Hi, our fab customers want a stand-alone nitrogen purge station. It's a floor cabinet where a hoist, a floor vehicle or an operator parks one closed 300 mm wafer pod (FOUP) between process steps, and the pod gets flushed so the wafers don't oxidise while they wait. It needs guards at both sides. We'd build 40 a year. We have the usual equipment-builder's shop: machining, sheet metal, welding, printing, coating and electronics assembly, plus suppliers for castings, mouldings, extrusions, springs, rubber and polishing.

A 28 litre pod must reach 0.1% oxygen within 7 minutes on at most 30 standard l/min, with never more than 0.8 kPa inside it. The purge ports may push up with 20 N in total; a full pod weighs 9 kg. Hoists land up to 10 mm off sideways. Keep everything, guards and connections included, within 850 wide, 900 deep and 100 kg. Guards: at least 1.7 m high, 75 mm clear each side of a 426 mm pod, good for a 1 kN lean at waist height. People will tug whatever stands behind the pod (200 N) and shove the open door (50 N at its edge). A gas leak mustn't take the cabinet's air below 19.5% oxygen. An open door, lost extract or blocked pod must cut the gas even if the controller hangs, and nothing may restart by itself.

It has to fit SEMI E57 coupling, E15.1 height (900, adjustable ±10, nothing in the front loading path over 25 above it) and the E84 handoff, beam at 250 ±12. The pod's two ports sit 141 either side of the wafers' axis and 112 behind it, 2 above the datum; their grommets have 6.35 or 14.5 bores, or 14.7 to 17.7 lips. Its tag is 134 kHz. The site gives nitrogen at 4 to 7 bar on a 1/4 inch face seal, 240 V, and a 40 mm extract duct drawing 40 m³/h. No compressed air. Room is 18 to 28 °C.

The designer's answer:

**What the pod and the people demand**

1. **Flow: 25 standard l/min.** In a well-mixed pod, oxygen falls from 21% to 0.1% in 28/25 × ln 210 = 6.0 minutes. A soft start adds up to 8 seconds. Below 21.4 l/min the 7 minutes are lost, so flow has little room to drop.

2. **Load cases.** The pod puts 90 N on the coupling. The guide behind it takes 200 N and the guard rail 1 kN. The lean governs the structure; the pod's pressure limit governs the gas path.

**Landing the pod and sealing its ports**

3. **The pod's weight works the nozzles.** Nozzles raised by actuators would seal equally well, but there is no compressed air, and electric lifts add drives that can fail. Two sprung nozzles need about a fifth of the pod's 90 N. Each has three springs of 0.2 N/mm, compressed 12 mm at rest and 14 under a pod: 3 × 0.2 × 14 = 8.4 N, so 16.8 N for the pair. Travel is 3 mm, of which 2 are used.

4. **Nozzles that follow the port.** Each PEEK body slides on three 4 mm shoulder screws in 4.2 mm bores, 17 mm long. That play lets it tilt about 0.7° to its port. The 316L tip has two ridges with a rubber ring between them, for all the grommet types. The inlet hose hangs in a slack loop and the outlet hose is soft, so that neither holds its nozzle back.

5. **Dock.** Three 316L pins clamp a polished 1.5 mm cover to an 8 mm aluminium plate; the cover's top is the datum. At each of three posts, two set screws push and one screw pulls, all worked from above, so levelling needs no access below.

6. **Guide rail.** Two acetal rollers with cones catch a 390 mm shell. Their cones run from 196 to 209 mm off centre, so a shell edge at 195 can be 14 mm out. The bar is 12 mm stainless, 432 long: 200 × 432/4 over 170 mm³ gives 127 MPa, against about 205 at yield.

7. **Tag antenna.** A plastic housing holds the coil, because metal round it would damp the 134 kHz field. Its top is 17.5 mm over the datum.

**Keeping nitrogen where it belongs**

8. **A leak is limited before the first serviceable joint in the cabinet.** Bulkhead, 1 mm restrictor and normally closed inlet valve are welded into one. At 7 bar a choked 1 mm hole passes about 70 l/min in theory and about 60 in practice. A fan in the plinth draws air through the cabinet, an estimated 70 m³/h. With 3.6 m³/h leaking, 20.9 × (1 − 3.6/70) = 19.8% oxygen remains.

9. **Spent gas crosses an open gap.** A hose straight into the extract would be simpler, but then the duct's suction, which changes with every damper, would act on the pod. A 30 mm gap before the collar breaks that link. A switch in the collar's side proves that air is flowing.

10. **Gas is cut by wiring.** Door, extract and pod switches hold one relay in series, and that relay feeds both valves. The pod switch opens at 0.7 kPa, but is bridged while gas is seen coming back from the pod. A safety relay with a monitored reset button handles the stop, so neither freeing the stop button nor a return of the mains starts the gas. Only the fan restarts with the mains. The relay in series must latch too: held by its own contact, and picked up only by a second one on the reset button.

**A light cabinet that can hold up a guard**

11. **Folded sheet instead of a profile frame.** A frame of 40 mm profile needs about 6.7 m at 1.9 kg/m, nearly 13 kg before any panel, and has slots to cover. Flanged 1.5 mm stainless walls are skin and frame at once. A 2 mm steel plinth, a 3 mm aluminium deck and the rear panel tie them together.

12. **Beams under the dock.** The rear post stands on a 44 mm strip between two deck openings. Its share of the pod, 35 N, would bend that strip by 0.7 to 2.8 mm over its 300 mm span, depending on how firmly its ends are held. Two 25 × 12 aluminium bars take the posts' load to the walls.

13. **Guards tied to the cabinet.** Free-standing guards lose: their anchors lie on the floor rail's centre line, 20 mm from its edge, so 1 kN at 830 mm would pull 830/20 = 41.5 kN on two bolts. A tie from each rear post to the cabinet takes the lean instead.
   - Lower tie, at 240 mm: 1 kN × (830 − 20)/(240 − 20) = 3.7 kN.
   - The tie's 8 × 30 web lies 13 mm off the load line, which gives 150 MPa bending plus 15 direct, in 6061-T6 of about 275.
   - Rear post at the tie: 1 kN × 590 mm over 5,320 mm³ = 111 MPa, against about 170 at yield in 6063-T6.
   - Inside the wall, a welded box post leads the force to plinth and deck.
   - At the rail's front end, 1 kN × 480 mm = 480 N·m would twist the rear post, too much for a slotted profile. Each guard needs a second tie, from the top rail's front to a bar under the deck's front edge, as the 3 mm deck alone would bend; ties and bar are still to be sized.

14. **Door.** A slotted stay stops it at 95°, and washers pinched by wave washers hold it in between. A 50 N shove at the edge, 425 mm from the hinge, pulls 230 N on the stay, which acts at 93 mm. Its section beside the slot is 17.5 mm², so 13 MPa of about 205. A dark window passes the handoff beam.

**Making 40 a year**

- Sheet parts: laser and press brake, no dedicated tools. Bends have an inside radius of one thickness, except those round the dock's tongue.
- Pins, tips, bosses, dock posts and rollers: turned. Dock plate, rail posts, nozzle bodies and gas blocks: milled.
- Gas lines: 6 × 1 mm 316L tube, bent and orbital-welded. Wetted steel blocks and tips are electropolished.
- Guards: sawn aluminium extrusions with laser-cut joint plates; polycarbonate panes, routed.
- Antenna housing: printed, since the quantity doesn't pay for a mould.
- Bought: valves, regulator, flow controller, filters, transmitters, probes, switches, touch panel, rail devices, fan, hinges, lock, feet and fittings.

**Assembly**

1. Weld and coat the plinth; fit feet and walls.
2. Wire the electrical panel on the bench and screw it in. Build and leak-test the gas panel, then fit it above.
3. Fit deck, beams and lintel. Lay the looms while top and back are open.
4. Fit the head, then the rail posts and guide bar.
5. Build the dock on the bench, lower it onto its posts, level it and join plugs and hoses.
6. Fit the rear panel with its welded inlet; hang the door.
7. On site, level and anchor the station, then tie the guards to it and anchor them.

**Check against the brief**

| Target | Verdict |
|---|---|
| 0.1% oxygen in 7 min, up to 30 l/min | 6.1 min at 25 l/min by calculation; to be tested. Pods with tight ports flush more slowly and can miss it; may those take longer? More flow would pass 0.8 kPa |
| 0.8 kPa in the pod | Estimate 0.4 to 0.7; to be tested. A pod that blocks during a purge gains 0.1 kPa in 0.07 s, so the closing time of relay and valves is to be worked out |
| 20 N from the ports | Met, 16.8 N; 18 at the end of travel |
| Landing 10 mm off | Cones reach 14; to be tested with a pod |
| 850 × 900 | Met, 771 × 819 over screws and supply gland; the site's plugs and duct have 129 mm behind the rear panel, and whether they turn off within that is to be checked |
| 100 kg | Allowance 72, summed estimate 82; to be weighed |
| Guards 1.7 m, 75 clear | Met, 1.92 m and 119 mm, measured to the joints' screw heads |
| 1 kN lean | Tie and rear post hold a lean at that post. Missed at the rail's front end. A lean there with the second tie and its bar, the box post (estimate 150 MPa), an outward pull on the slot's lips and the lift on one side's feet (3.7 kN × 240/350 = 2.5 kN) are to be tested |
| 200 N on the guide | Bar met, 127 MPa; its posts to be tested |
| 50 N on the door | Stay met, 13 MPa; its seats, the hinges and the friction hold are to be tested |
| 19.5% oxygen | 19.8 calculated; the fan's flow in place is to be tested. Missed with fan and controller both down: 19.0 |
| Gas cut without controller | Met by the circuit for door, extract and a fully blocked pod; to be proved at test. Missed for a half-blocked outlet: gas still comes back and bridges the pod switch, and the inlet's relief valve opens only at 2 kPa. An unbridged pressure switch must join the chain. Its setting is still to be worked out for the customer's type of pod, as the pod's inlet port takes anything up to 1 kPa of what the switch reads, so one setting can't suit all pods |
| No self-restart | Met for the gas after a stop or a mains failure; the fan does restart with the mains: may it, as it only airs the cabinet? Missed after a door, extract or pod trip if the controller has hung, since only the controller latches those |
| E57, 900 ±10, 25 over datum | Met; the feet just reach 890, where their bosses meet the spanner flats. Highest point in front 17.5 |
| Beam 250 ±12 | Met; it moves ±10 with the feet. The E84 handshake is to be tested |
| Pod's ports and tag | Places match; sealing and reading are to be tested |
| Site supplies, 18 to 28 °C | Connections fit, no compressed air used; to be tested at 4 bar and 28 °C |

Known trade-offs: the pane has two free edges and bends under a hand, so it is a screen and the rail takes the lean, at 830 mm. Is that the buyer's waist height? If not, the rail must move. A slow fan or a lifted pod is caught by the controller, not by the relay chain. If the controller hangs, 25 l/min go on blowing after the pod is lifted: must a seat switch join the chain? Both questions are open. With fan and controller both down, a leak would leave 20.9 × (1 − 3.6/40) = 19.0% oxygen, so a fan with a speed alarm contact must join that chain. The inlet valve and extract switch are serviced from the back.

**Gas and guards: what is still to be drawn**

The model that follows lacks the latch, the fan's alarm contact, the unbridged pressure switch and the front ties with their bar. All four hold up its release. Latch, alarm contact and pressure switch need a new circuit on the controller board, with a socket for the reset button's second contact. After a stop that board has no supply until the button is let go, so the latch will take a second press.

design.py (build123d, millimetres) builds the pieces and their assembly, and ends with product, the parts list, where each made piece names the folder of its shop programs. Its other words: bodies: what moves as one, the first standing still; joins: how the copies of a body hold; joints: a tree, each at 0 in the pose drawn; stops: copies that meet at the end of a range; loops: pins that close a linkage; springs: their two ends; order: each copy with the way it comes from, and how far; show: about six seconds of the product at work; stands: false if it is held, hung or bolted down; mounted: what a wall, door or bench holds; along: threaded on before the wire is fixed; carries: the load of its use; yearly: how many are made in a year; spec: the ratings, loads, sizes and flows of such a product; drives: what moves each axis; tools: tool points with their payload; harnesses: wires and cables with their ends, holds and runs, cut to length. Part 1 of 7:

FILE: design.py
"""Stand-alone nitrogen purge station for one 300 mm wafer pod (FOUP), with its two side guards."""
import math

from build123d import *


# The door's face is y = 0; heights are measured from the floor.
WIDTH, DEPTH, NOSE_Y = 455, 662, -115
BACK_Y = NOSE_Y + DEPTH
SHEET, FLANGE, CORNER_GAP = 1.5, 25, 0.3  # every bend has an inside radius of one thickness

# Plinth and cabinet
PLINTH_Y, PLINTH_LOW, PLINTH_TOP, PLINTH_T = -4, 14, 72, 2
FOOT_XS, FOOT_YS = (-175, 175), (55, 495)
FEET = [(x, y) for x in FOOT_XS for y in FOOT_YS]
BOSS_D, BOSS_H, BOSS_CHAMFER, BOSS_RELIEF, FOOT_THREAD = 25, 40, 1, 16, 16
CROSS_W, CROSS_H, CORNER_CLIP = 42, 36, 3  # a channel over each pair of feet; clipped corners clear the bends and vent the box
FOOT_PAD_D, FOOT_FLATS, FOOT_FLAT_ZS, FOOT_H = 40, 17, (14, 20), 92
FOOT_LUG, FOOT_LUG_W, FOOT_PAD_T, ANCHOR_PLUG_D = 38, 26, 8, 25  # each foot is bolted down by a lug, through a plugged hole in the plinth
FOOT_ANCHORS = [(x, y + (FOOT_LUG if y < BACK_Y / 2 else -FOOT_LUG)) for x, y in FEET]
BODY_X, BODY_TOP, JAMB = 226, 744, 8
WALL_X, REAR_Y, SEAM_X = BODY_X - SHEET, BACK_Y - SHEET, BODY_X - 15
DECK_BEAM, DECK_BEAM_T, DECK_BEAM_YS, REAR_SEAM_Y = (440, 25), 12, (50, 228), 485
SEAM_HOLES = [(side * SEAM_X, y) for side in (-1, 1) for y in (85, DECK_BEAM_YS[1], 312, REAR_SEAM_Y)]
TOP_HOLES = [(side * SEAM_X, y) for side in (-1, 1) for y in (*DECK_BEAM_YS, REAR_SEAM_Y)]
REAR_HOLES = [(side * SEAM_X, z) for side in (-1, 1) for z in (108, 408, 708)]
LINTEL_LOW, LINTEL_HOLES = 710, [(-150, 15), (150, 15)]
REBATE_X, REBATE_LOW = 197, 697
DECK_T, DECK_OPENINGS, DECK_OPENING_W = 3, [(84, 218), (262, 490)], 300
HAND_HOLES, HAND_HOLE, CONSOLE_HATCH = [(-148, -50), (148, -50)], (120, 76), (150, 88)  # under the console
CONSOLE_HATCH_HOLES = [(-68, 0), (68, 0)]
CONSOLE_SCREWS = [(x + dx, y + dy) for x, y in HAND_HOLES for dx, dy in CONSOLE_HATCH_HOLES]
HATCH_Z, HATCH, HATCH_LAP = 430, (250, 400), 18
HATCH_HOLES = [(i * (HATCH[0] + HATCH_LAP) / 2, k * HATCH[1] / 2) for i in (-1, 1) for k in (-1, 0, 1)]
VENT_SLOT, VENT_PITCH, VENT_COUNT, VENT_FIELDS = (40, 4), (50, 10), (4, 8), (-150, 150)
FAN_AT, FAN_SIDE, FAN_H, FAN_BORE, FAN_HUB_D, FAN_HOLE_PITCH, GUARD_WIRE = (-105, 235), 120, 25, 116, 44, 105, 1.6
FAN_HOLES = [(i * FAN_HOLE_PITCH / 2, k * FAN_HOLE_PITCH / 2) for i in (-1, 1) for k in (-1, 1)]
GRILLE_SLOT_W, GRILLE_PITCH, GRILLE_SLOTS = 10, 12, 9  # four fifths of the fan's bore are open

# Door
DOOR_X, DOOR_LOW, DOOR_TOP, DOOR_T, DOOR_SWING = 217, 77, 707, 20, 95
SILL, SILL_RAMP = (380, 10), 30
HINGE_X, HINGE_Y, HINGE_ZS = 208, 8, (160, 624)
LEAF_H, LEAF_L, LEAF_FACE, KNUCKLE_R, LEAF_HOLES = 20, 58, 2, 5.5, (34, 50)
FORK_H, FORK_XS, FORK_THROAT, FORK_PLAY = 38, (-18, 5), -8, 0.3
WING_XS, WING_T, WING_HOLES = (-50, -12), 3, [(-40, -10), (-40, 10)]
HINGE_PIN_D, PIN_PLAY, HINGE_SLOT = 5, 0.06, 3  # the slots set the door sideways and in depth
HINGE_POST_YS, HINGE_POST_ZS, HINGE_POST_T = (26, 74), (PLINTH_TOP + 8, BODY_TOP - 8), 3
STIFFENER_X, STIFFENER_W, STIFFENER_H, STIFFENER_ZS = 188, 40, 16, (DOOR_LOW + 18, DOOR_TOP - 18)
STAY_PIVOT, STAY_POST, STAY_Z, STAY_T = (40, 11), (63, 44), DOOR_LOW + SHEET, 2
STAY_WASHER, WAVE_T, WAVE_GAP = (8.4, 16, 1.6), 0.5, 0.8  # a wave washer pinches the stay between two nylon washers
STAY_STACK = STAY_T + 2 * STAY_WASHER[2]
STAY_BUSH_D, STAY_BUSH_H, STAY_NECK_H, STAY_FLANGE_D, STAY_BORE, STAY_SPACER_D = 8, 7.5, STAY_STACK + WAVE_GAP, 17, 5.2, 24
PULL_X, PULL_Z, PULL_W, PULL_H, PULL_RIM = -163.5, 555, 36, 144, 3
LOCK_X, LOCK_Z, LOCK_D, LOCK_FACE_D = -175, 398, 19, 25
LOCK_FLATS = 16  # the usual double-D hole keeps the lock from turning with its key
DOOR_SEAL, DOOR_SQUEEZE = (6, 3), 0.8
STRIKE_Y = DOOR_T + DOOR_SEAL[1] - DOOR_SQUEEZE
CAM_Y, CAM_T, CAM_W, CAM_REACH, CAM_RAMP = STRIKE_Y + SHEET + 0.05, 2.5, 18, 38, (4.5, 1)
WINDOW_Z, WINDOW_W, WINDOW_H, WINDOW_T, WINDOW_LAP = 223, 208, 101, 5, 18
WINDOW_STUDS = [(i * (WINDOW_W + WINDOW_LAP) / 2, k * (WINDOW_H + WINDOW_LAP) / 2) for i in (-1, 1) for k in (-1, 1)]
STRIKE_X, DOOR_SWITCH, DOOR_SWITCH_GAP, ANGLE_LEG = -198, (-206, 670), 2, 22
DOOR_BUFFERS, BUFFER_D, BUFFER_L = [(DOOR_SWITCH[0], z) for z in (140, 645)], 10, 20  # they stop a slammed door 1.3 short of the switch
DOOR_EARTH, HOOD_EARTH, PANEL_EARTH, REAR_EARTH = (STIFFENER_X - STIFFENER_W / 2, 370), (105, 800), (-180, 255), (185, 500)  # each earth lead has a stud to itself
WALL_EARTH, PLINTH_EARTH, DECK_EARTHS = (368, 335), (-130, 358), [(162, 420), (-25, 230)]
RIGHT_EARTHS = {"wall to door": (110, 400), "wall to hood": (460, 670), "wall to deck": (420, 680), "wall to rear panel": (490, 500), "right wall": WALL_EARTH}
TAG_T, TAG_D, TAG_BARREL_D, TAG_BARREL_L, TAG_EXIT = 0.8, 8.5, 6, 10, (17, 0, 3.2)

# Head; places on the console are (x, distance up the slope)
HEAD_LOW, BROW_Z, HEAD_TOP, SLOPE = BODY_TOP + DECK_T, 807, 870, 30
CREST_Y = NOSE_Y + (HEAD_TOP - BROW_Z) / math.tan(math.radians(SLOPE))
HEAD_HOLES = [(x, y) for x in (-135, 135) for y in (NOSE_Y + 13, BACK_Y - 15)]
WELL_W, WELL_YS = 322, (2, 258)  # the opening under the dock
LAMP_PLATE_AT, LAMP_PLATE, LAMP_PLATE_T = (-154, 55.5), (110, 65), 1
STOP_AT, STOP_D, STOP_COLLAR_D, STOP_CAP_D, STOP_TRAVEL = (-178.5, 55.5), 22, 37, 29, 4
STOP_HOLE_D, STOP_KEYWAY = STOP_D + 0.3, (3.2, 3.6)  # IEC 60947-5-1; the key takes the twist that frees the button
STOP_TABS, RESET_TABS = {"11": (-5, 4), "12": (5, 4), "21": (-5, -4), "22": (5, -4)}, {"13": (-5, 0), "14": (5, 0)}
SWITCH_DEEP, SWITCH_TAB = 36, (2.8, 0.8, 6)  # IEC 61210 tab
RESET_AT, RESET_BEZEL_D, RESET_H, RESET_TRAVEL = (-40, -65), 28, 8, 3  # the reset button looks down from the head's overhang
LAMP_AT, LAMP_PITCH, LAMP_D = (-146, 61), 10, 3
LAMPS = [(LAMP_AT[0], LAMP_AT[1] + k * LAMP_PITCH) for k in range(-2, 3)]
LAMP_BOARD_AT, LAMP_BOARD, LAMP_BOARD_HOLES = (-130, 59), (44, 56), [(8, -20), (8, 20)]
BAFFLE, BAFFLE_T, LAMP_PLUG_AT = (10, 50), 8, (8, 0)
BOARD_T, BOARD_CORNER, BOARD_HOLE_D, STANDOFF_D, STANDOFF_L = 1.6, 2, 3.2, 4.2, 12
TOUCH_AT, TOUCH, TOUCH_SCREEN, BEZEL_T = (154, 51), (110, 74), (82, 60), 2
TOUCH_BODY, TOUCH_DEEP, TOUCH_GASKET_T, TOUCH_GASKET_FREE, TOUCH_HOLES = (100, 64), 28, 2, 3, [(-30, 0), (30, 0)]
TOUCH_BACK = TOUCH_GASKET_T - TOUCH_DEEP - SHEET
STYLUS_Y, STYLUS_Z, STYLUS_OFF = -54, 844, 4.5
RAIL_X, RAIL_Y, RAIL_Z, RAIL_D, RAIL_POST = 216, 305, 1057, 12, (10, 20)
RAIL_POSTS = [(side * (RAIL_X + RAIL_POST[0] / 2), RAIL_Y) for side in (-1, 1)]
ROLLER_X, ROLLER_HUB_D, ROLLER_D, ROLLER_NECK_D, ROLLER_STEPS = 180, 32, 78, 18, (16, 29, 32)  # steps: the ends of hub, cone and rim
JOURNAL_D, JOURNAL_PLAY, END_PLAY, BAR_TAP_L = 10, 0.1, 0.2, 13
RAIL_DOWEL, RAIL_DOWEL_OUT, RAIL_PLAY = (4, 12), 2.5, 1.5  # the play in hood and deck lets each post follow its cheek
RAIL_SCREW_HS = (20, 105)  # over the deck
ROLLER_L = RAIL_X - ROLLER_X - END_PLAY

# Dock; places are measured from the wafers' axis
DATUM, POD_Y = 900, 120  # SEMI E15.1 load port: the wafers' axis lies 245 behind the tongue's tip, and the feet set the datum from 890 to 910
PINS, PIN_D, PIN_H, PIN_FLANK_R, PIN_TIP_R, GROOVE_APEX = [(-115, 80), (115, 80), (0, -120)], 12, 13, 9, 2, 14.5  # SEMI E57 kinematic coupling
SPIGOT_D, SPIGOT_L, SPIGOT_PLAY, PIN_SEAT_DEPTH, PIN_TAP_L = 8, 5.5, 0.03, 5, 9
COVER_W, COVER_BACK, DOCK_H = 335, 142, DATUM - HEAD_TOP
APRON_END, TONGUE_END, TONGUE_W, TONGUE_R = 94, 6, 122, 8  # apron and tongue follow the console, and end so far up its slope
SKIRT_GAP = 2  # over the hood, for levelling and for the fan's air
COVER_X, COVER_CREST, SKIRT_H = COVER_W / 2 - SHEET, CREST_Y - DOCK_H * math.tan(math.radians(SLOPE / 2)) - POD_Y, DOCK_H - SKIRT_GAP
PLATE_W, PLATE_YS, PLATE_T, STEM_HOLE_D, DOCK_EARTH = 324, (-132, 138), 8, 25, (70, 70)
PLATE_LOW = DATUM - SHEET - PLATE_T
POSTS = [(x, DECK_BEAM_YS[0] - POD_Y) for x in (-140, 140)] + [(0, DECK_BEAM_YS[1] - POD_Y)]
POST_D, POST_TAP_L, POST_FOOT_TAP_L, POST_RECESS, POST_GAP = 28, 12, 18, (11, 2), 2
POST_L = PLATE_LOW - POST_GAP - HEAD_LOW - DECK_BEAM_T
LEVELLER_OFF, LEVELLER_L, KEY_HOLE_D = 10, 8, 4  # two set screws push on each post and the screw between them pulls, all worked from above
LEVELLERS = [(x + side * LEVELLER_OFF, y) for x, y in POSTS for side in (-1, 1)]
SEAT_SWITCHES, SWITCH_D, PLUNGER_RISE, PLUNGER_TRAVEL, PRESENCE_D = [(-115, 55), (115, 55), (24, -110)], 8, 4, 3, 12
SWITCH_L, PRESENCE_L, SENSOR_NECK = 30, 40, 4
NOZZLES = [(-141, 112, 20), (141, 112, -20)]  # x, y, turn of inlet and outlet, under the two ports beside the pod's door
NOZZLE_D, STEM_H, TIP_H, TIP_THREAD, NOZZLE_BORE, NOZZLE_TRAVEL = 24, 9, 4.5, 10, 6.5, 3
POD_SOLE = 2  # the height of a seated pod's sensing pads and ports over the datum
TIP_SHANK_L, TIP_RELIEF, TIP_FLATS, TIP_TAP_L = 20, (8.4, 2), 22, 21.5  # a thread's relief is (diameter, width)
TIP_MOUTH, TIP_RIM_D, SEAL_ID, SEAL_OD, SEAL_T, SEAL_FLOOR, SEAL_SQUEEZE = 7, 21.6, 9, 19.5, 2, 2, 0.6
ORING_CORD, ORING_DEPTH, TIP_ORING, PROBE_ORING = 1.5, 1.15, 11, 17
TIP_RECESS_D, PROBE_RECESS_D = (bore + 2 * ORING_CORD + 0.5 for bore in (TIP_ORING, PROBE_ORING))
PEDESTAL_T, PEDESTAL_FLAT, PEDESTAL_TIP, GUIDE_R, SPRING_POCKET, SPRING_POCKET_D = 37, 15, 24, 18, 20, 6
GUIDE_D, GUIDE_L, GUIDE_HEAD, GUIDE_THREAD_L = 4, PEDESTAL_T + NOZZLE_TRAVEL, (7, 3), 7  # ground shoulder screws; their heads seat the springs and end the travel
GUIDE_BORE = 4.2  # lets a nozzle tilt 0.7 degrees to its port
GUIDES = [(GUIDE_R * math.cos(math.radians(a)), GUIDE_R * math.sin(math.radians(a))) for a in (90, 210, 330)]
GUIDE_HOLES = [Vector(x, y) + Vector(guide).rotate(Axis.Z, turn) for x, y, turn in NOZZLES for guide in GUIDES]
SPRING_D, SPRING_WIRE, SPRING_COILS, SPRING_FREE, SPRING_FITTED = 5.5, 0.5, 22, 35, SPRING_POCKET + NOZZLE_TRAVEL  # 0.2 N/mm each, 8.4 N a nozzle under a pod
ELBOW_PORT, ELBOW_BORE, ELBOW_OUT, ELBOW_DOWN = (0, -PEDESTAL_FLAT, -18), 8, 20, 20
ELBOW_D, ELBOW_PITCH, ELBOW_TAP_L, ELBOW_WELL = 13.16, 1.337, 7.6, 9.7  # G1/4
ANTENNA_AT, ANTENNA_W, ANTENNA_H, ANTENNA_T, ANTENNA_EDGE = (0, 27), 90, 71, 20, 1.5
COIL, COIL_Z, COIL_LEDGE, ANTENNA_SCREWS, ANTENNA_LEAD = (72, 30, 5), 50, 3, [(x, 11) for x in (-33, -13, 13, 33)], (0, 9)  # the last two on its sole
INSERT_D, INSERT_L, LEAD_BORE, LEAD_HOLE_D = 4, 6, 5, 10
COIL_BOSS = (10, 12, 10)  # the lead is potted into it, over the housing's bore

# Gas and electrical panels
PANEL_Y, PANEL_W, PANEL_H, PANEL_T, GAS_PANEL_Z, POWER_PANEL_Z = 380, 390, 305, 3, 570.5, 245.5
PANEL_HOLES = [(i * 185, k * 137.5) for i in (-1, 1) for k in (-1, 1)]
PANEL_RAIL_X, PANEL_RAIL_L, PANEL_RAIL_Z = 175, 646, (GAS_PANEL_Z + POWER_PANEL_Z) / 2
FOOT_TO_AXIS, RISER_T, RISER_W, SHORT_RISER_L = 12.7, 10, 66, 32
GAS_Y, ROW_ZS = PANEL_Y - RISER_T - FOOT_TO_AXIS, (465, 540, 615)
TUBE_D, TUBE_WALL, TUBE_R, TUBE_END = 6, 1, 19, 13  # metric tube, orbital-welded to glands of the same bore and wall
SEAL_BORE, SITE_TUBE_D, ORIFICE_D = 4.6, 6.35, 1  # the site's line is 1/4 inch; the orifice passes 30 slm from 4 bar, and at most 60 into a leak at 7 bar
RESTRICTOR_L, RESTRICTOR_WELL, WELD_END_L = 14, 5, 7  # a weld end is as long as the orbital head's clamp needs
SEAL_THREAD, SEAL_PITCH, GASKET_T, GLAND_L, END_L = 14.29, 1.411, 0.7, 19, 22  # 1/4 inch metal-gasket face seal
PORT_D, PORT_PITCH, PORT_DRILL, PORT_STUB, PROBE_D, PROBE_STUB = 9.73, 0.907, 8.8, 5.5, 16, 7  # ports are G1/8
HOSE_D, HOSE_WALL, HOSE_GRIP, UNION_D, UNION_L = 10, 1, 12, 18, 20
LOOP_Y, LOOP_ZS = 115, (735, 600, 440)  # the inlet tail hangs straight to the first height, is foremost at the second and turns at the third
# At 25 slm the inlet path takes 0.55 kPa, a pod's inlet port up to 1, its outlet port up to 0.3 and the exhaust path 0.4:
# 2.25 stand in the manifold, 1.7 in the inlet nozzle, 0.7 in the pod, 0.3 in the outlet nozzle and 0.15 in the exhaust block.
POD_LIMIT_KPA, POD_SWITCH_KPA, RELIEF_KPA, OUTLET_RELIEF_KPA, POD_SPAN_KPA, REGULATED_KPA = 0.8, 0.7, 2, 0.4, 4, 172
OUTLET_SPAN_PA, RETURN_WINDOW_PA, EXTRACT_PA = 300, (5, 180), 80
PRESSURE_SWITCH_H, POD_SWITCH_D, EXTRACT_SWITCH_D = 40, 40, 50
VALVE_BODY, FILTER_BODY, REGULATOR_BODY, TRANSMITTER_BODY, MFC_BODY = 28, 32, 44, 24, 80
SHORT_FOOT, LONG_FOOT, VALVE_LIFT = [(-9, -9), (9, 9)], [(-34.5, -9), (34.5, 9)], 3
PURGE_SEAT_D, INLET_SEAT_D, HASP_R, HASP_W, HASP_T, SHACKLE_D = 4, 3.2, 31, 13, 2.5, 7
COIL_PEG_D, COIL_PEG_R = 3, 9  # a peg on the bonnet locks the coil in one of four turns
SHORT_EARS, LONG_EARS = [(-11, 27), (11, -27)], [(-30, 27), (30, -27)]
BLOCK, STUB_L, OUTLET_X, SENSOR_PORT_X, SWITCH_PORT_X, PROBE_XS = (90, 28, 25), 10, 24, 12, -14, (-18, 18)
BLOCK_FRONT, FOOT_TAP_L, PORT_TAP_L, PROBE_TAP_L = BLOCK[2] - FOOT_TO_AXIS, 7.5, 7, 9
GALLERY_L, SENSOR_TAP_L, PROBE_WELL = BLOCK[0] - 14, 8.5, BLOCK_FRONT + 2
INLET_X, INLET_Z, INLET_RISE_Y, EXHAUST_AT = 160, 600, 409, (64, 685)  # the inlet line's rising leg gives with the sheet metal's tolerances
BULKHEAD_OUT, BULKHEAD_HEX, BULKHEAD_HOLE_D, VALVE_BRACKET, VALVE_BRACKET_T, VALVE_SLOT = 30, 6, 15, (34, 68, 30), 2, 2  # the bracket's width, shelf and leg
VENT_AT = (EXHAUST_AT[0] - BLOCK[0] / 2 - ELBOW_OUT, EXHAUST_AT[1])
COLLAR_D, COLLAR_WALL, COLLAR_L, COLLAR_IN, AIR_GAP = 40, 1.5, 75, 45, 30  # spent gas crosses the open gap, so the building's extract cannot suck on the pod
SOCKET_D, SOCKET_L, SOCKET_R, SOCKET_BACK = 14, 17, 17, 15  # so far behind the collar's sharp mouth, 40 m3/h draw 200 Pa
VENT_BRACKET_XS, VENT_BRACKET_W, VENT_BRACKET_H, VENT_BRACKET_T = (-18, 28, 50), 36, COLLAR_IN + AIR_GAP + HOSE_GRIP, 2
MAINS_AT, NETWORK_AT, HANDOFF_AT = (-140, 150), (40, 150), (120, 150)
MAINS_BODY, MAINS_PITCH, HANDOFF_BODY, HANDOFF_PITCH = (27, 19.5), 40, (41.3, 10.8), 47  # IEC 60320 C14 and 25-pin D-sub
MAINS_PINS, MAINS_DEEP, BOOT_L = {"L": (-7, -2), "N": (7, -2), "PE": (0, 2)}, 18, 58
HANDOFF_DEEP, DSUB_PITCH, NETWORK_DEEP = 10, (2.77, 2.84), 30
DIN_Z, DIN_L, DIN_W, DIN_H, DIN_HOLES = 290, 340, 35, 7.5, (-160, 160)  # EN 60715 top-hat rail
DUCT_ZS, DUCT_L, DUCT_W, DUCT_H, DUCT_PITCH, DUCT_HOLES = (370, 210), 340, 25, 40, 10, (-120, 120)
WALL_DUCT_Y, WALL_DUCT_Z, WALL_DUCT_L, WALL_DUCT_W, WALL_DUCT_H, WALL_DUCT_HOLES = 330, 370, 480, 40, 25, (-190, 190)
WALL_DUCT_WINDOW, FLOOR_DUCT_Y = (210, 250), 318  # the fingers between these heights are broken out; a hand fits between floor duct and plugs
WALL_STUDS, FLOOR_STUDS = [(WALL_DUCT_Y, WALL_DUCT_Z + z) for z in WALL_DUCT_HOLES], [(x, FLOOR_DUCT_Y) for x in DUCT_HOLES]
DEVICES = {  # x of the middle, width, height, depth
    "Isolator": (-142, 36, 82, 62), "Breaker": (-105, 36, 82, 62), "Mains filter": (-72, 28, 84, 66), "Stop supply": (-17, 18, 90, 58),
    "Contactor": (7.5, 27, 82, 62), "Power supply": (46, 40, 90, 96), "Safety relay": (83, 22.5, 96, 108), "Tag reader": (114, 35, 86, 70)}
CLAMPS = {  # the marks of the upper and of the lower clamps, from the left; a second row is a tier in front of the first
    "Isolator": (["2 4"], ["1 3"]), "Breaker": (["1 3"], ["2 4"]), "Mains filter": (["L' N'"], ["L N PE"]), "Stop supply": (["L N"], ["+ -"]),
    "Contactor": (["2 4 21 A1"], ["1 3 22 A2"]), "Power supply": (["L N PE"], ["+1 -1 +2 -2"]),
    "Safety relay": (["A1 Y1 Y2 A2", "S33 14 13 Y3"], ["23 24 S34 Y4", "S11 S12 S21 S22"]),
    "Tag reader": (["+ -"], ["RXD TXD SG ANT1 ANT2 screen"]), "Terminal": (["a", "b"], ["c", "d"])}
NOSE_H, TIER_STEP, TIER_INSET, ENTRY_DROP = 18, 14, 10, 9  # a wire enters so far behind the shoulder that carries its screw
TERMINAL_W, TERMINAL_H, TERMINAL_DEEP, BRIDGE_LEG = 6, 64, 48, (2, 3, 12)
MAINS_TERMINAL_X, LOW_TERMINAL_X, END_STOP_XS = -54, 138, (-163, 162)
CONTROLLER_AT, CONTROLLER, CONTROLLER_HOLES = (10, 145), (220, 90), [(i * 105, k * 40) for i in (-1, 0, 1) for k in (-1, 1)]
FIELD_SOCKETS = {  # along the controller's lower edge, by what each serves
    "Purge valve coil-1": -90, "Flow controller case-1": -70, "Supply transmitter-1": -50, "Oxygen probe-1": -40, "Pod transmitter-1": -30,
    "Humidity probe-1": -20, "Fan frame-1": -10, "Door switch-1": 10, "Seat switch-1": 20, "Presence sensor-1": 30, "Seat switch-2": 40,
    "Seat switch-3": 50, "Touch panel-1": 70, "Lamp board-1": 90}
FACE_SOCKETS = {  # upright sockets on its face: where the cable rises from the floor duct, and where the socket stands
    "Inlet valve coil-1": (-100, (-101, -10)), "Extract switch-1": (-80, (-46, 11)), "Pod switch-1": (0, (-35, 11)), "Outlet transmitter-1": (-60, (-40, -3))}
UPPER_SOCKETS = {"supply": -90, "safety contact": -70, "optic": -30, "handoff": 30, "tag reader": 70}
UPPER_ROW, PLUG_ROW, LOWER_ROW, NETWORK_JACK = 38, 36, -35, (97, 8)  # all plugs under the duct go in from the front
JACK_PEG_D, JACK_PEGS, JACK_SILL = 3.25, [(2, -5.7), (2, 5.7)], 3.8  # RJ45 jack
LOOM_X, LOOM_FRONT, LOOM_CROSS, LOOM_DROP = 178, -1, 250, 345  # the head loom runs over the deck, the gas loom under it
LOOM_H, SADDLE_W, SADDLE_YS, GAS_LANE, HEAD_LANE = 20, 15, (105, 295), WALL_DUCT_Y - 9, WALL_DUCT_Y + 11
NETWORK_HOLE, GAS_CABLE_HOLE, CABLE_HOLE_D = (160, 158), (155, 650), 25
FEED_AT, FEED_D, FEED_THREAD, FEED_PITCH, FEED_STUB, FEED_DOME = (-140, 165), 7.1, 16, 1.5, 8, 22  # the mains cable and its gland
MOUNT_H, MOUNT_HOLE_D, MOUNT_FOOT_T, TIE_SLOT, TIE_SLOT_Z = 6, 6, 1.5, (5, 1.6), 4
RIBBON_SLOT, RIBBON_Z = (26, 1.2), 3
# Tie points, each with its place on the face and the turn of its bundle; push mounts where a hole does no harm, else adhesive or screwed ones
UNDER_DECK_TIES = {"door switch 1": (-188, 120, 90), "door switch 2": (-188, 200, 90), "gas 1": (-145, LOOM_CROSS, 0), "gas 2": (-70, LOOM_CROSS, 0),
                   "gas 3": (15, LOOM_CROSS, 0), "gas 4": (138, LOOM_CROSS, 0), "gas 5": (192, 290, 90), "hood lead": (170, 460, 0)}
OVER_DECK_TIES, PANEL_TIES = {"dock branch": (160, 170, 45), "hood drop": (HOOD_EARTH[0], 502, 90)}, {"fan 3": (140, 120, 90), "plinth lead": (-170, 150, 90)}
PANEL_BACK_TIES, SLACK_TIES = {"network 1": (150, 232, 90), "network 2": (70, 232, 90)}, {"network slack": (110, 315, 0)}
CONSOLE_TIES = {f"console {n}": (x, LOOM_FRONT, 0) for n, x in enumerate((-130, -70, 20, 130), 1)}
BEAM_TIES = {f"beam {n}": (LOOM_X, y, 90) for n, y in enumerate(DECK_BEAM_YS, 1)}
WALL_TIES, FLOOR_TIES = {"gas 6": (GAS_LANE, 625, 90), "head drop": (HEAD_LANE, 675, 90)}, {"fan 1": (-186, 225, 90), "fan 2": (-186, 300, 90)}
DOCK_TIES = {"seat 1": (-60, 48, 0), "seat 2": (62, 48, 0), "seat 3": (45, -58, 90), "dock middle": (38, 5, 90), "antenna lead": (72, -65, 75)}
APRON_TIES, DOOR_TIE_Z = {"apron": (22, 95, 120)}, 310
DOCK_MOUNTS = [(x, y) for x, y, _ in DOCK_TIES.values()]
HANDOFF_CLAMP_YS, OPTIC_FLOOR_YS, OPTIC_CLAMP_Z = (370, 480), (286, 130), 190  # both ribbons lie on the plinth
PLUG_THREAD, PLUG_GRIP, SENSOR_PLUG_EXIT = 12, 7, (0, 26, 14)  # IEC 61076-2-101 M12 connector
PLUG_SEATS = {  # height on the unit, turn
    "Supply transmitter": (82, 0), "Pod transmitter": (44, 180), "Oxygen probe": (55, -45), "Humidity probe": (65, -45),
    "Outlet transmitter": (44, 0), "Pod switch": (PRESSURE_SWITCH_H, 180), "Extract switch": (PRESSURE_SWITCH_H, 0)}
COIL_SOCKET, VALVE_COILS = (47, 0, 38), ("Purge valve coil", "Inlet valve coil")
DSUB_FLANGE, DSUB_SHELL, DSUB_SHELL_H, DSUB_EXIT = (31, 12.5), (17, 8), 6, (0, 16, 20)  # 9-pin D-sub
JACK_SCREWS, JACK_THREAD, JACK_PITCH, JACK_L, JACK_POST_L = [(-12.5, 0), (12.5, 0)], 2.84, 0.635, 4, 6  # 4-40 UNC
MFC_H, TOUCH_PLUG_AT = 113, (0, 22)
BEAM_Z, OPTIC, OPTIC_Y, OPTIC_HOLES = 250, (50, 50, 20), 55, [(-20, 0), (20, 0)]  # SEMI E84 beam for floor vehicles
HEADER, HEADER_H = (33, 8.8), 9  # the optic's 20-way box header, IEC 60603-13
STAND_Y, STAND_W, STAND_T, STAND_HOLES = 90, 60, 2, [(-18, 108), (18, 108)]

# Side guards, on the profiles' centre lines
PROFILE, SLOT_W, SLOT_LIP, SLOT_DEEP, CORE_D, CAP_T = 40, 8.2, 4, 12.3, 6.8, 2
GUARD_X, GUARD_FRONT, GUARD_REAR, GUARD_RAIL_Z, KNEE = 359, -204, 276, 830, 143
GUARD_H = 1920
HALF = PROFILE / 2
HEEL_Y, KNEE_Z, GUARD_WAIST = GUARD_FRONT + KNEE, HALF + KNEE, GUARD_RAIL_Z + HALF
JOINT_T, JOINT_W, JOINT_LEG, JOINT_HOLES = 3, 36, 64, (28, 53)
SQUARE_JOINTS = [(GUARD_FRONT, GUARD_RAIL_Z, 270), (GUARD_REAR, GUARD_RAIL_Z, 180), (GUARD_REAR, HALF, 90)]  # y, z, angle of the first leg
KNEE_JOINTS = [(HEEL_Y, HALF, 0), (GUARD_FRONT, KNEE_Z, 315)]
ANCHOR_YS, ANCHOR_WASHER_T, PANE_T, PANE_BITE, PANE_FRONT = (-3, 200), 4, 6, 10, -221
PANE_LOW, PANE_TOP = GUARD_WAIST + 0.5, GUARD_H - CAP_T - 2
REAR_POST_L, FRONT_POST_L, TOP_RAIL_L = GUARD_H - CAP_T - PROFILE, GUARD_WAIST - CAP_T - KNEE_Z, GUARD_REAR - GUARD_FRONT - PROFILE
BRACE_L, FLOOR_RAIL_L, MITRE = KNEE * math.sqrt(2), GUARD_REAR + HALF - HEEL_Y, 22.5
PANE_H, RAIL_GASKET_L = PANE_TOP - PANE_LOW, TOP_RAIL_L - 2
ANCHOR_HOLES = [(0, HALF, GUARD_REAR + HALF - y) for y in ANCHOR_YS]
TIE_ZS, TIE_H, TIE_LEG, TIE_TOE, TIE_REACH = {-1: 240, 1: 305}, 30, 17, 13, (GUARD_X - HALF - BODY_X) / 2
TIE_WEB, TIE_T, TIE_CORNER = 8, 10, 2  # a lean of 1 kN on a guard's rail is levered to 3.7 kN in the lower tie
TIE_POST, TIE_POST_T, TIE_BOSS_D, TIE_BOSS_L, TIE_TAP_L = (22, 50), 3, 22, 25, 12
TIE_POST_ZS = (PLINTH_TOP + SHEET + CORNER_GAP, BODY_TOP - SHEET - CORNER_GAP)
STRIP_WALL, STRIP_RAMP, STRIP_BARB = 0.8, 2.5, 0.35
OUTER, INNER, FLANKS = [0], [180], [90, 270]  # faces of a profile, as turns from its -y side
MITRE_CUT, ANCHOR_WASHER_D = 9, 21
POST_FREE = (JOINT_LEG - HALF, GUARD_RAIL_Z - JOINT_LEG - PROFILE)  # along the rear post, between its plates
FRONT_ANCHOR, REAR_ANCHOR = (z for *_, z in ANCHOR_HOLES)
SLOT_COVERS = {  # the profile, its faces on the left and on the right guard, and from where to where along it
    "Front post face cover": ("Front post", OUTER, OUTER, -5, FRONT_POST_L),
    "Front post back cover": ("Front post", INNER, INNER, MITRE_CUT, GUARD_RAIL_Z - HALF - KNEE_Z),
    "Front post side cover": ("Front post", FLANKS, FLANKS, JOINT_LEG, GUARD_RAIL_Z - JOINT_LEG - KNEE_Z),
    "Rear post face cover": ("Rear post", OUTER, OUTER, 0, GUARD_RAIL_Z - HALF - PROFILE),
    "Rear post back cover": ("Rear post", INNER, INNER, 0, REAR_POST_L),
    "Rear post upper cover": ("Rear post", FLANKS, FLANKS, GUARD_RAIL_Z + JOINT_W / 2 - PROFILE, REAR_POST_L),
    "Rear post lower cover": ("Rear post", FLANKS[1:], FLANKS[:1], *POST_FREE),
    "Left lower cover": ("Rear post", FLANKS[:1], [], POST_FREE[0], TIE_ZS[-1] - TIE_H / 2 - PROFILE),
    "Left middle cover": ("Rear post", FLANKS[:1], [], TIE_ZS[-1] + TIE_H / 2 - PROFILE, POST_FREE[1]),
    "Right lower cover": ("Rear post", [], FLANKS[1:], POST_FREE[0], TIE_ZS[1] - TIE_H / 2 - PROFILE),
    "Right middle cover": ("Rear post", [], FLANKS[1:], TIE_ZS[1] + TIE_H / 2 - PROFILE, POST_FREE[1]),
    "Top rail cover": ("Top rail", FLANKS, FLANKS, JOINT_LEG - HALF, TOP_RAIL_L + HALF - JOINT_LEG),
    "Knee top cover": ("Knee brace", INNER, INNER, MITRE_CUT, round(BRACE_L) - MITRE_CUT),
    "Knee side cover": ("Knee brace", FLANKS, FLANKS, JOINT_LEG, round(BRACE_L) - JOINT_LEG),
    "Floor rail side cover": ("Floor rail", FLANKS, FLANKS, HALF + JOINT_LEG, FLOOR_RAIL_L - JOINT_LEG),
    "Floor rail rear cover": ("Floor rail", INNER, INNER, PROFILE, REAR_ANCHOR - ANCHOR_WASHER_D / 2),
    "Floor rail middle cover": ("Floor rail", INNER, INNER, REAR_ANCHOR + ANCHOR_WASHER_D / 2, FRONT_ANCHOR - ANCHOR_WASHER_D / 2),
    "Floor rail front cover": ("Floor rail", INNER, INNER, FRONT_ANCHOR + ANCHOR_WASHER_D / 2, FLOOR_RAIL_L - MITRE_CUT)}

# Fasteners by thread size
CLEAR = {3: 3.4, 4: 4.5, 5: 5.5, 6: 6.6, 8: 9, 16: 17.5}
BUTTON_HEAD = {3: (5.7, 1.65, 2), 4: (7.6, 2.2, 2.5), 5: (9.5, 2.75, 3), 6: (10.5, 3.3, 4)}
CAP_HEAD = {3: (5.5, 2.5), 4: (7, 3), 5: (8.5, 4)}
NUT = {3: (5.5, 2.4), 4: (7, 3.2), 16: (24, 8)}
PITCH = {3: 0.5, 4: 0.7, 5: 0.8, 6: 1, 16: 2}
FINE_PITCH = 1  # of sensors, probes and nozzle tips
COUNTERSINK = {4: 9.2}
TAP_RUN_OUT, THREAD_LEAD = 3, 0.75  # in pitches: the drilled hole under a blind thread, and the chamfer that starts an outside one
DRILL_ANGLE, LEAD_IN = 140, 0.5
STUD_FLANGE_T = 0.8
LOCK_WASHER = {4: (4.3, 8, 0.5), 5: (5.3, 10, 0.6)}  # its teeth also bite through paint and anodising, for the earth
CLINCH = {4: (7.9, 5.4, 2), 5: (8.7, 6.4, 2)}

RIGHT, LEFT, BACK, FRONT, UP, DOWN = (1, 0, 0), (-1, 0, 0), (0, 1, 0), (0, -1, 0), (0, 0, 1), (0, 0, -1)
CUT, ON_BASE = Mode.SUBTRACT, (Align.CENTER, Align.CENTER, Align.MIN)
CONSOLE = Plane((0, NOSE_Y, BROW_Z), RIGHT, (0, -math.sin(math.radians(SLOPE)), math.cos(math.radians(SLOPE))))
OUT, IN = CONSOLE.z_dir, -CONSOLE.z_dir
APRON, SOLE = Plane(CONSOLE.origin + OUT * DOCK_H - (0, POD_Y, DATUM), RIGHT, OUT), Plane((0, 0, 0), RIGHT, OUT)  # of the dock cover, and of the antenna
TOUCH_SOCKET = Plane((*TOUCH_PLUG_AT, -TOUCH_DEEP - 1), LEFT, DOWN)
ANTENNA_LEAD_Y = SOLE.from_local_coords(ANTENNA_LEAD).Y


def gas_row(start, way, bodies):
    """Middles of the units and of the gaskets in a row of face-sealed units, and the x where the row ends."""
    units, gaskets, x = [], [start + way * GASKET_T / 2], start + way * GASKET_T
    for body in bodies:
        units.append(x + way * (body / 2 + END_L))
        x += way * (body + 2 * END_L + GASKET_T)
        gaskets.append(x - way * GASKET_T / 2)
    return units, gaskets, x


ROW_START = INLET_X - TUBE_R - TUBE_END - GLAND_L
(HAND_VALVE_X, PREFILTER_X, REGULATOR_X), ROW_1_GASKETS, ROW_1_END = gas_row(ROW_START, -1, [VALVE_BODY, FILTER_BODY, REGULATOR_BODY])
(TRANSMITTER_X, MFC_X), ROW_2_GASKETS, ROW_2_END = gas_row(ROW_1_END, 1, [TRANSMITTER_BODY, MFC_BODY])
(PURGE_VALVE_X, FINAL_FILTER_X), ROW_3_GASKETS, ROW_3_END = gas_row(ROW_START, -1, [VALVE_BODY, FILTER_BODY])
MANIFOLD_X = ROW_3_END - GLAND_L - STUB_L - BLOCK[0] / 2
RESTRICTOR_Y = REAR_Y - BULKHEAD_HEX - WELD_END_L
INLET_VALVE_Y = RESTRICTOR_Y - RESTRICTOR_L - WELD_END_L - VALVE_BODY / 2
INLET_TIP_Y = INLET_VALVE_Y - VALVE_BODY / 2 - END_L - GASKET_T
SHORT_RISERS = [(HAND_VALVE_X, ROW_ZS[0]), (REGULATOR_X, ROW_ZS[0]), (PURGE_VALVE_X, ROW_ZS[2])]
LONG_RISERS = [(MFC_X, ROW_ZS[1]), (MANIFOLD_X, ROW_ZS[2]), EXHAUST_AT]
GAS_SCREWS = [(x + dx, z + dz) for risers, foot in ((SHORT_RISERS, SHORT_FOOT), (LONG_RISERS, LONG_FOOT)) for x, z in risers for dx, dz in foot]
RISER_SCREWS = [(x + dx, z + dz) for risers, ears in ((SHORT_RISERS, SHORT_EARS), (LONG_RISERS, LONG_EARS)) for x, z in risers for dx, dz in ears]


# ---- Features that the pieces share; each works on the part being built

def block(xs, ys, zs, mode=Mode.ADD):
    with Locations((sum(xs) / 2, sum(ys) / 2, sum(zs) / 2)):
        Box(abs(xs[1] - xs[0]), abs(ys[1] - ys[0]), abs(zs[1] - zs[0]), mode=mode)

def pad(size, z0, z1, radius=0, at=(0, 0), plane=Plane.XY, mode=Mode.ADD):
    """A rectangle with round corners, extruded from z0 to z1 over a plane."""
    with BuildSketch(plane.offset(z0)) as outline:
        with Locations(at):
            RectangleRounded(*size, radius) if radius else Rectangle(*size)
    extrude(outline.sketch, z1 - z0, dir=plane.z_dir, mode=mode)


def rod(d, length, start=(0, 0, 0), way=UP, mode=Mode.ADD):
    with Locations(Plane(start, z_dir=way)):
        Cylinder(d / 2, length, align=ON_BASE, mode=mode)


def drill(d, depth, starts, way=UP):
    with Locations(*[Plane(Vector(start), z_dir=way) for start in starts]):
        Cylinder(d / 2, depth, align=ON_BASE, mode=CUT)


def hexagon(flats, length, start=(0, 0, 0), way=UP, mode=Mode.ADD):
    with BuildSketch(Plane(start, z_dir=way)) as outline:
        RegularPolygon(flats / 2, 6, major_radius=False)
    extrude(outline.sketch, length, dir=way, mode=mode)


def turned(profile, start=(0, 0, 0), way=UP, mode=Mode.ADD):
    """Revolves a profile of (radius, height) about the axis through start."""
    across = Plane(start, z_dir=way).x_dir
    with BuildSketch(Plane(start, across, across.cross(Vector(way)))) as outline:
        Polygon(*profile, align=None)
    revolve(outline.sketch, Axis(start, way), mode=mode)


def tap_drill(d, pitch=None):
    return round(d - (pitch or PITCH[d]), 1)


def drill_point(d):
    return d / 2 / math.tan(math.radians(DRILL_ANGLE / 2))


def blind_hole(d, depth, starts, way=UP):
    for start in starts:
        turned([(0, 0), (d / 2, 0), (d / 2, depth), (0, depth + drill_point(d))], Vector(start), way, CUT)


def tapped_hole(d, depth, starts, way=UP, pitch=None):
    blind_hole(tap_drill(d, pitch), depth + TAP_RUN_OUT * (pitch or PITCH[d]), starts, way)
    drill(d, depth, starts, way)


def folded(plane, line, span, t=SHEET, radii=None):
    """Sheet that follows a line in a plane and lies to the left of it, from span[0] to span[1] along the plane's normal; radii are inside."""
    line = [Vector(p) for p in line]
    ways = [(b - a).normalized() for a, b in zip(line, line[1:])]
    lefts = [Vector(-w.Y, w.X) for w in ways]
    other = [p + (a + b) * (t / (1 + a.dot(b))) for p, a, b in zip(line, lefts[:1] + lefts, lefts + lefts[-1:])]
    with BuildSketch(plane.offset(span[0])) as section:
        Polygon(*line, *other[::-1], align=None)
        for k, radius in enumerate(radii or [t] * (len(line) - 2), 1):
            outer, inner = (line[k], other[k]) if ways[k - 1].cross(ways[k]).Z > 0 else (other[k], line[k])
            fillet(section.vertices().sort_by_distance(outer)[0], radius + t)
            fillet(section.vertices().sort_by_distance(inner)[0], radius)
    extrude(section.sketch, span[1] - span[0], dir=plane.z_dir)


def pan(plane, xs, ys, legs, t=SHEET):
    """A sheet on a plane with four flanges along its normal; legs are their heights at xs[0], xs[1], ys[0] and ys[1]."""
    (x0, x1), (y0, y1), bend = xs, ys, 2 * t
    folded(Plane(plane.origin, plane.x_dir, -plane.y_dir), [(x0, legs[0]), (x0, 0), (x1, 0), (x1, legs[1])], (bend - y1, -y0 - bend), t)
    folded(Plane(plane.origin, plane.y_dir, plane.x_dir), [(y0, legs[2]), (y0, 0), (y1, 0), (y1, legs[3])], (x0 + bend, x1 - bend), t)
    for x, leg in ((x0 + t / 2, legs[0]), (x1 - t / 2, legs[1])):  # the flanges close the corners beyond the bend reliefs
        pad((t, y1 - y0 - 2 * (t + CORNER_GAP)), bend + 0.5, leg, at=(x, (y0 + y1) / 2), plane=plane)
    for y, leg in ((y0 + t / 2, legs[2]), (y1 - t / 2, legs[3])):
        pad((x1 - x0, t), bend + 0.5, leg, at=((x0 + x1) / 2, y), plane=plane)


def stop_hole(plane, centre, depth):
    """The stop switch's hole and keyway, cut from a plane downward."""
    drill(STOP_HOLE_D, depth, [plane.from_local_coords(centre)], -plane.z_dir)
    pad(STOP_KEYWAY, -depth, 0, at=(centre[0], centre[1] + STOP_HOLE_D / 2), plane=plane, mode=CUT)


def dsub_socket(plane):
    pad(DSUB_FLANGE, -1, 0, 1, plane=plane)
    pad(DSUB_SHELL, 0, DSUB_SHELL_H, 2, plane=plane)
    drill(JACK_THREAD, JACK_L + 2, map(plane.from_local_coords, JACK_SCREWS), -plane.z_dir)


def flat_tabs(size, tabs, root):
    with Locations(*[(x, y, root) for x, y in tabs.values()]):
        Box(*size, align=(Align.CENTER, Align.CENTER, Align.MAX))


def grown(size, by):
    return size[0] + by, size[1] + by


def around(centre, offsets):
    return [(centre[0] + dx, centre[1] + dy) for dx, dy in offsets]


def tie_holes(ties):
    return [(x, y) for x, y, _ in ties.values()]


def pair(pitch):
    return [(-pitch / 2, 0), (pitch / 2, 0)]


# ---- Standard parts

def make_button_screw(d, length):
    head, high, key = BUTTON_HEAD[d]
    with BuildPart() as screw:
        with BuildSketch(Plane.XZ):
            with BuildLine():
                Polyline((0.35 * d, high), (0, high), (0, -length), (d / 2, -length), (d / 2, 0), (head / 2, 0), (head / 2, 0.15 * high))
                RadiusArc((0.35 * d, high), (head / 2, 0.15 * high), 0.6 * head)
            make_face()
        revolve(axis=Axis.Z)
        hexagon(key, 0.6 * high, (0, 0, high), DOWN, CUT)
    return screw.part


def make_cap_screw(d, length):
    head, key = CAP_HEAD[d]
    with BuildPart() as screw:
        rod(head, d)
        rod(d, length, way=DOWN)
        hexagon(key, 0.55 * d, (0, 0, d), DOWN, CUT)
    return screw.part


def make_countersunk_screw(d, length):
    with BuildPart() as screw:
        turned([(0, 0), (0, -length), (d / 2, -length), (d / 2, -0.62 * d), (1.12 * d, 0)])
        hexagon(BUTTON_HEAD[d][2], 0.44 * d, way=DOWN, mode=CUT)
    return screw.part


def make_set_screw(d, length):
    with BuildPart() as screw:
        rod(d, length, way=DOWN)
        chamfer(screw.edges().sort_by(Axis.Z)[0], THREAD_LEAD * PITCH[d])
        hexagon(d / 2, 0.6 * d, way=DOWN, mode=CUT)
    return screw.part


def make_shoulder_screw():
    with BuildPart() as screw:
        rod(*GUIDE_HEAD)
        rod(GUIDE_D, GUIDE_L, way=DOWN)
        rod(3, GUIDE_L + GUIDE_THREAD_L, way=DOWN)
        hexagon(2, 2, (0, 0, GUIDE_HEAD[1]), DOWN, CUT)
    return screw.part


def make_anchor_bolt(grip):  # drawn down to the floor's face; its thread in the floor tile is left out
    with BuildPart() as bolt:
        hexagon(13, 5.3)
        rod(8, grip, way=DOWN)
    return bolt.part


def make_nut(d, flats=None, high=None):
    with BuildPart() as nut:
        hexagon(flats or NUT[d][0], high or NUT[d][1])
        Hole(d / 2)
    return nut.part


def make_lock_nut(d):
    with BuildPart() as nut:
        hexagon(*NUT[d])
        rod(NUT[d][0] - 0.3, d + 1)
        Hole(d / 2)
    return nut.part


def make_ring(bore, outside, high):
    with BuildPart() as ring:
        rod(outside, high)
        Hole(bore / 2)
    return ring.part


def make_clinch_nut(d):
    body, shank, high = CLINCH[d]
    with BuildPart() as nut:
        rod(body, high)
        rod(shank, 0.9, way=DOWN)
        Hole(d / 2)
    return nut.part


def make_insert():
    with BuildPart() as insert:
        rod(INSERT_D, INSERT_L, way=DOWN)
        Hole(3 / 2)
    return insert.part


def make_stud(d, length):
    with BuildPart() as stud:
        rod(d, length)
        chamfer(stud.edges().sort_by(Axis.Z)[-1], 0.4)
    return stud.part


def make_weld_stud(d, length):
    with BuildPart() as stud:
        rod(d + 1.5, STUD_FLANGE_T)
        rod(d, length)
    return stud.part


def make_earth_tag():
    """An insulated ring terminal; its lead leaves along +x."""
    with BuildPart() as tag:
        rod(TAG_D, TAG_T)
        block((0, TAG_EXIT[0] - TAG_BARREL_L / 2), (-TAG_D / 4, TAG_D / 4), (0, TAG_T))
        rod(TAG_BARREL_D, TAG_BARREL_L, TAG_EXIT, LEFT)
        Hole(LOCK_WASHER[4][0] / 2)
    return tag.part


def make_o_ring(bore, cord):
    with BuildPart() as ring:
        Torus((bore + cord) / 2, cord / 2)
    return ring.part


# ---- Plinth and cabinet

def make_plinth():
    """The origin is on its top face, which is also the cabinet's floor."""
    with BuildPart() as plinth:
        pan(Plane((0, 0, 0), LEFT, DOWN), (-WIDTH / 2, WIDTH / 2), (PLINTH_Y, BACK_Y), [PLINTH_TOP - PLINTH_LOW] * 4, PLINTH_T)
        drill(CLINCH[5][1], PLINTH_T, SEAM_HOLES + STAND_HOLES + [STAY_POST], DOWN)
        drill(CLEAR[FOOT_THREAD], PLINTH_T, FEET, DOWN)
        drill(ANCHOR_PLUG_D, PLINTH_T, FOOT_ANCHORS, DOWN)
        drill(4, PLINTH_T, FLOOR_STUDS + [PLINTH_EARTH], DOWN)
        drill(CLINCH[4][1], PLINTH_T, around(FAN_AT, FAN_HOLES), DOWN)
        with BuildSketch():  # the fan's outlet
            for k in range(GRILLE_SLOTS):
                off = (k - (GRILLE_SLOTS - 1) / 2) * GRILLE_PITCH
                with Locations((FAN_AT[0], FAN_AT[1] + off)):
                    SlotOverall(round(math.sqrt(FAN_BORE ** 2 - 4 * off ** 2)), GRILLE_SLOT_W)
        extrude(amount=-PLINTH_T, mode=CUT)
    return plinth.part


def make_foot_boss():
    with BuildPart() as boss:
        rod(BOSS_D, BOSS_H)
        chamfer(boss.edges().sort_by(Axis.Z)[0], BOSS_CHAMFER)
        Hole(FOOT_THREAD / 2)
        blind_hole(CLEAR[FOOT_THREAD], BOSS_RELIEF, [(0, 0, BOSS_H)], DOWN)  # keeps the thread away from the weld
    return boss.part


def make_cross_member():
    """Closes a box with the plinth from skirt to skirt; each foot's boss is welded to both of its walls. The origin is on the plinth's underside."""
    half, reach = CROSS_W / 2, WIDTH / 2 - PLINTH_T - CORNER_GAP
    with BuildPart() as member:
        folded(Plane.YZ, [(-half, 0), (-half, -CROSS_H), (half, -CROSS_H), (half, 0)], (-reach, reach))
        chamfer(member.edges().filter_by(Axis.Y).group_by(Axis.Z)[-1], CORNER_CLIP)
        drill(BOSS_D + CORNER_GAP, SHEET, [(x, 0, -CROSS_H) for x in FOOT_XS])
    return member.part


def make_levelling_foot():
    """The spindle turns in its pad, whose lug points along +y."""
    low, high = FOOT_FLAT_ZS
    with BuildPart() as foot:
        turned([(0, 0), (FOOT_PAD_D / 2, 0), (FOOT_PAD_D / 2, FOOT_PAD_T), (FOOT_PAD_D / 4 + 1, low), (0, low)])
        rod(FOOT_THREAD, FOOT_H)
        with BuildSketch():
            SlotCenterPoint((0, FOOT_LUG / 2), (0, FOOT_LUG), FOOT_LUG_W)
        extrude(amount=FOOT_PAD_T)
        drill(CLEAR[8], FOOT_PAD_T, [(0, FOOT_LUG)])
        hexagon(FOOT_FLATS, high - low, (0, 0, low))
        hexagon(8, 8, (0, 0, FOOT_H), DOWN, CUT)
    return foot.part


def make_plinth_plug():
    r = ANCHOR_PLUG_D / 2
    with BuildPart() as plug:
        turned([(0, 0), (r - 1.2, 0), (r - 1.2, -8), (r - 0.4, -8), (r + 0.4, -PLINTH_T), (r, -PLINTH_T), (r, 0), (r + 1.5, 0), (r + 1.5, 1.5), (0, 1.5)])
    return plug.part


def side_panel(side):
    """A side wall with its outer face on x = 0; the narrow front flange is the door's jamb."""
    ends = (-REAR_Y, 0) if side > 0 else (0, REAR_Y)
    legs = [FLANGE, JAMB][::side] + [FLANGE, FLANGE]
    inward = (-side, 0, 0)
    pan(Plane((0, 0, 0), (0, -side, 0), inward), ends, (PLINTH_TOP, BODY_TOP), legs)
    drill(CLEAR[5], SHEET, [(x - side * BODY_X, y, PLINTH_TOP) for x, y in SEAM_HOLES if x * side > 0])
    drill(CLINCH[5][1], SHEET, [(x - side * BODY_X, y, BODY_TOP) for x, y in TOP_HOLES if x * side > 0], DOWN)
    drill(CLINCH[4][1], SHEET, [(x - side * BODY_X, REAR_Y, z) for x, z in REAR_HOLES if x * side > 0], FRONT)
    drill(CLEAR[6], SHEET, [(0, GUARD_REAR, TIE_ZS[side])], inward)


def make_left_side():
    with BuildPart() as wall:
        side_panel(-1)
    return wall.part


def make_right_side():
    with BuildPart() as wall:
        side_panel(1)
        drill(4, SHEET, [(0, y, z) for y, z in WALL_STUDS], LEFT)
    return wall.part


def tie_post(side):
    """A channel whose legs are welded to a wall, and its ends to the wall's flanges; the box leads the guard tie's push to plinth and deck."""
    leg, half = TIE_POST[0], TIE_POST[1] / 2
    with BuildPart() as post:
        folded(Plane.XY, [(0, -half), (leg, -half), (leg, half), (0, half)], TIE_POST_ZS, TIE_POST_T)
        chamfer(post.edges().filter_by(Axis.Y).group_by(Axis.X)[0], CORNER_CLIP)
        drill(TIE_BOSS_D + CORNER_GAP, TIE_POST_T, [(leg, 0, TIE_ZS[side])], LEFT)
    return post.part


def make_left_tie_post():
    return tie_post(-1)


def make_right_tie_post():
    return tie_post(1)


def make_tie_boss():
    """Reaches from the post's web to the wall, which the tie's screw clamps against it."""
    with BuildPart() as boss:
        rod(TIE_BOSS_D, TIE_BOSS_L)
        tapped_hole(6, TIE_TAP_L, [(0, 0, 0)])
    return boss.part
